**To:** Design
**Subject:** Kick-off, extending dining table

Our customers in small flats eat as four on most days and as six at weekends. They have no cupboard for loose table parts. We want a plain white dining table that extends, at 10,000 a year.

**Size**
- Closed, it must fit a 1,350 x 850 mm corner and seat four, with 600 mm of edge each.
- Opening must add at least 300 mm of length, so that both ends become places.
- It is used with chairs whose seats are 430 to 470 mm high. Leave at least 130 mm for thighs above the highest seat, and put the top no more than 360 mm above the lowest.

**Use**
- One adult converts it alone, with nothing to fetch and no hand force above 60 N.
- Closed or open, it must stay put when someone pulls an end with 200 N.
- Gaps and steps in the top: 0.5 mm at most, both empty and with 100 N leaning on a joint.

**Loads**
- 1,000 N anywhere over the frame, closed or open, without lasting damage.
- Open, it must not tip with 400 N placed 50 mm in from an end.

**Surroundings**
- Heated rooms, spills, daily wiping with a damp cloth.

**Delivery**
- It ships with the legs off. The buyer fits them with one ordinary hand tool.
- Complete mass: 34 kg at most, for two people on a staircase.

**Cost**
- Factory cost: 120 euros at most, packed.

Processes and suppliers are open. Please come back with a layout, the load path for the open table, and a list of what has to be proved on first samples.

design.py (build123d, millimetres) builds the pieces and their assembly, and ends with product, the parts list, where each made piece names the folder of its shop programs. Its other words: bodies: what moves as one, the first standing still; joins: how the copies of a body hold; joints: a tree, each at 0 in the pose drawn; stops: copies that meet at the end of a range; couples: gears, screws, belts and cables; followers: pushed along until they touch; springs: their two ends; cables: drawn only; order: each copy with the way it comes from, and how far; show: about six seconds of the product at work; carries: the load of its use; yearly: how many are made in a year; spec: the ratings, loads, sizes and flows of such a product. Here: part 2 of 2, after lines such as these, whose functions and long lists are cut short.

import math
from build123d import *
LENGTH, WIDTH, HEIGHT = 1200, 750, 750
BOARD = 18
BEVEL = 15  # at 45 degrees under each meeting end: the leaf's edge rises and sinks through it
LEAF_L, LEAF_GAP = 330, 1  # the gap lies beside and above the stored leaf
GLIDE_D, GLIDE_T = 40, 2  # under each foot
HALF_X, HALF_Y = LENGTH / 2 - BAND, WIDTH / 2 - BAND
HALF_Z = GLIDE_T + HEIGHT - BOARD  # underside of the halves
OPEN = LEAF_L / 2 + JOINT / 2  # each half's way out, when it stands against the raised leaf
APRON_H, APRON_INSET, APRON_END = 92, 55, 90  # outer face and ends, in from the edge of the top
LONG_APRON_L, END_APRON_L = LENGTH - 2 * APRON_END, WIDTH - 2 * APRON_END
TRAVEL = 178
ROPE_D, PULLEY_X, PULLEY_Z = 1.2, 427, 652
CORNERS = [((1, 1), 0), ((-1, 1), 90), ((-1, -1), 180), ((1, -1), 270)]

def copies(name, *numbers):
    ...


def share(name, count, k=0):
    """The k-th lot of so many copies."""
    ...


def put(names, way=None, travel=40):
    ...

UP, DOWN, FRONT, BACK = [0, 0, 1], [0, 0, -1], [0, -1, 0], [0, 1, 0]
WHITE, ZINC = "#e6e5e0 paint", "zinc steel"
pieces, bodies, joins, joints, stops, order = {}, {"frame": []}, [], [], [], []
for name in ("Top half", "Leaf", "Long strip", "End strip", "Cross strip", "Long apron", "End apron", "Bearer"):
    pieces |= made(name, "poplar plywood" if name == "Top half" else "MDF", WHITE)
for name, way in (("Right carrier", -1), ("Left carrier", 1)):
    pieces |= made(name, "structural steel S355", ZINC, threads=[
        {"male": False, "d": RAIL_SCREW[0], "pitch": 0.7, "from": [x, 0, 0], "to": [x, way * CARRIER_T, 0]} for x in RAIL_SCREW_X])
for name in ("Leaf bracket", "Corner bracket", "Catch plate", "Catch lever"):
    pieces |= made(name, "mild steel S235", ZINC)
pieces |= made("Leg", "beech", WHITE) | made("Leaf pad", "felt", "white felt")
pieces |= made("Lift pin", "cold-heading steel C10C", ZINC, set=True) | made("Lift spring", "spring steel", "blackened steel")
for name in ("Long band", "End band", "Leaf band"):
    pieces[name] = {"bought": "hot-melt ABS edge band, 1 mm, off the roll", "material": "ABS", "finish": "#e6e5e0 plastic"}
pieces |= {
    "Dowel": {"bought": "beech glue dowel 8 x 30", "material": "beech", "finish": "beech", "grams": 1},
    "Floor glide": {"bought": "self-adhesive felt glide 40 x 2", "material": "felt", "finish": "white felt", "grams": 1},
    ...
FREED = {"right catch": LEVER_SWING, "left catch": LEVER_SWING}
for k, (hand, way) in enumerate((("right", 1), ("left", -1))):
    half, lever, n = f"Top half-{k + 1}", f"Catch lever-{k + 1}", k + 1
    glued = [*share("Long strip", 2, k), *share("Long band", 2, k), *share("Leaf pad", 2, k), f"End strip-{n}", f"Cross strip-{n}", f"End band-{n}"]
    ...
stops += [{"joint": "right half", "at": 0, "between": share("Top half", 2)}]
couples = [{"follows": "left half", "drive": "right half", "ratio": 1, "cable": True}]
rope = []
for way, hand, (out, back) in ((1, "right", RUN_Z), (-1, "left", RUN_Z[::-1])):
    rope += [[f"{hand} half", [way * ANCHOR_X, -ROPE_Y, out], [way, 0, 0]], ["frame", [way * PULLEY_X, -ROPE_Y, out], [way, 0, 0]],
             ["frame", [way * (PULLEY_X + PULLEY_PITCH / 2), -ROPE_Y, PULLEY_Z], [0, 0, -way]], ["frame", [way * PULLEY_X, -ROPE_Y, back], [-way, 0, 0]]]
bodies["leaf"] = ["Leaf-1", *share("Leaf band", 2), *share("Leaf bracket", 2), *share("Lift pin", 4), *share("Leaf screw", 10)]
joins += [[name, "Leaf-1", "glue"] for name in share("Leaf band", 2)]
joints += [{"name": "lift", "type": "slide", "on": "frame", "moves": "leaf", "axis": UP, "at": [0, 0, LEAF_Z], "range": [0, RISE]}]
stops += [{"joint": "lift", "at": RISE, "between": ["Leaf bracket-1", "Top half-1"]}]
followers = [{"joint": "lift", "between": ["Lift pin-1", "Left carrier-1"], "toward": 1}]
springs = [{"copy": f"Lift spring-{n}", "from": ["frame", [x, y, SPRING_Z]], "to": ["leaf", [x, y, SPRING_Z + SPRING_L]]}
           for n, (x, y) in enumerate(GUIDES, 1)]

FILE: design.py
joins += [[f"Floor glide-{n}", f"Leg-{n}", "glue"] for n in range(1, 5)]
for k in range(2):
    joins += [[name, f"Leaf bracket-{k + 1}", "stake"] for name in share("Lift pin", 2, k)]
    joins += [[name, f"Long apron-{k + 1}", "glue"] for name in share("Dowel", 4, k) + share("Glide pad", 2, k)]
    joins += [[name, f"End apron-{k + 1}", "glue"] for name in share("Buffer", 2, k)]
    joins += [[name, f"Bearer-{k + 1}", "glue"] for name in share("Dowel", 2, 1 - k) + share("Dowel", 2, 2 + k)]

# Long aprons, bearers and the fixed rails
order += [put(["Long apron-1"]), put(share("Dowel", 4), FRONT), put(share("Bearer", 2), FRONT), put(share("Dowel", 4, 1), FRONT),
          put(["Long apron-2"], FRONT), put(share("Tee nut", 4), DOWN)]
for j, inward in enumerate((BACK, FRONT, FRONT, BACK)):
    order += [put([f"Outer rail-{j + 1}"], inward), put(share("Slide screw", 3, j), inward)]
# The leaf. Each spring is threaded on its guide and caught by the nut; the guides are then screwed into the tee nuts
for k, way in enumerate((1, -1)):
    order += [{"group": f"bracket {k + 1}", "steps": [
        put([f"Leaf bracket-{k + 1}"]), put([f"Lift pin-{2 * k + 1}"], [0, -way, 0]), put([f"Lift pin-{2 * k + 2}"], [0, way, 0])]}]
order += [{"group": "leaf", "steps": [put(["Leaf-1"]), put(["Leaf band-1"], FRONT), put(["Leaf band-2"], BACK),
                                      put(["@bracket 1"], DOWN), put(["@bracket 2"], DOWN), put(share("Leaf screw", 10), DOWN),
                                      put(share("Guide bolt", 4), UP, 100), put(share("Lift spring", 4), DOWN, 70), put(share("Guide nut", 4), DOWN)]},
          put(["@leaf"], UP, 100)]
# The carriers run in from the open ends of the frame
for j, (way, outward) in enumerate(((1, FRONT), (1, BACK), (-1, BACK), (-1, FRONT))):
    carrier, n = f"{('Left', 'Right')[j % 2]} carrier-{j // 2 + 1}", j // 2 + 1
    steps = [put([carrier]), put([f"Inner rail-{j + 1}"], outward), put(share("Rail screw", 3, j), outward)]
    steps += [put([f"Anchor bolt-{n}"], FRONT), put([f"Anchor nut-{n}"], BACK)] if outward == FRONT else []
    order += [{"group": carrier, "steps": steps}, put([f"@{carrier}"], [way, 0, 0], LONG_APRON_L / 2)]
order += [put(copies("Pulley", n) + copies("Pulley hub", n), BACK) for n in (1, 2)] + [put(share("Pulley screw", 4), BACK)]
# End aprons with their catches
order += [put(share("Corner bracket", 4), UP, APRON_H), put(share("Corner screw", 6, 0), FRONT, 20), put(share("Corner screw", 6, 1), BACK, 20)]
for k, way in enumerate((1, -1)):
    inward, n = [-way, 0, 0], k + 1
    order += [put([f"End apron-{n}"], UP, APRON_H), put(share("Corner screw", 6, k + 2), inward, 20), put(share("Buffer", 2, k), inward),
              put([f"Catch bolt-{n}"], [way, 0, 0]), *[put([f"{name}-{n}"], inward) for name in ("Catch lever", "Catch washer", "Catch nut", "Stop screw")]]
# Halves
order += [put(share("Glide pad", 4), UP)]
for k, way in enumerate((1, -1)):
    order += [{"group": f"half {k + 1}", "steps": [
        put(share("Top half", 1, k)), put(share("Long strip", 2, k), DOWN), put(share("End strip", 1, k), DOWN), put(share("Cross strip", 1, k), DOWN),
        put(share("Strip screw", 9, k), DOWN), put(share("Cross screw", 3, k), DOWN, 60), put(share("End band", 1, k), [way, 0, 0]),
        put([f"Long band-{2 * k + 1}"], [0, -way, 0]), put([f"Long band-{2 * k + 2}"], [0, way, 0]), put(share("Leaf pad", 2, k), DOWN),
        put(share("Catch plate", 1, k), DOWN), put(share("Catch screw", 3, k), DOWN)]},
        put([f"@half {k + 1}"], UP), put(share("Carrier screw", 8, k), DOWN)]
# Legs
for k, ((x, y), _) in enumerate(CORNERS):
    order += [{"group": f"leg {k + 1}", "steps": [put(share("Leg", 1, k)), put(share("Hanger bolt", 2, k), [-x, -y, 0], 50), put(share("Floor glide", 1, k), DOWN)]},
              put([f"@leg {k + 1}"], [x, y, 0], 80), put(share("Leg nut", 2, k), [-x, -y, 0], 25)]

product = {
    "name": "Extending dining table", "yearly": 10000,
    "pieces": pieces, "bodies": bodies, "joins": joins, "joints": joints, "stops": stops,
    "couples": couples, "followers": followers, "springs": springs, "order": order,
    "cables": [{"d": ROPE_D, "finish": ZINC, "through": rope + rope[:1]}],
    "show": [{"move": FREED, "seconds": 0.5},
             {"move": {"right half": LEAF_L / 2 - BEVEL}, "seconds": 2},
             {"move": {"right half": TRAVEL}, "seconds": 1.8},
             {"move": {"right half": OPEN}, "seconds": 1},
             {"move": {"right catch": 0, "left catch": 0}, "seconds": 0.7}],
    "carries": [{"on": share("Top half", 2), "newtons": 1000}],
    "spec": {"size": [LENGTH + 70, WIDTH + 70, GLIDE_T + HEIGHT], "grams": 30900,  # over the feet
             "loads": [{"on": "Top half-1", "newtons": 1000, "way": DOWN, "at": [100, 0, HALF_Z + BOARD]},
                       {"on": "Top half-1", "newtons": 400, "way": DOWN, "at": [LENGTH / 2 - 50, 0, HALF_Z + BOARD]},
                       {"on": "Top half-1", "newtons": 200, "way": BACK, "at": [LENGTH / 4, -HALF_Y, HALF_Z + BOARD / 2]}]},
}
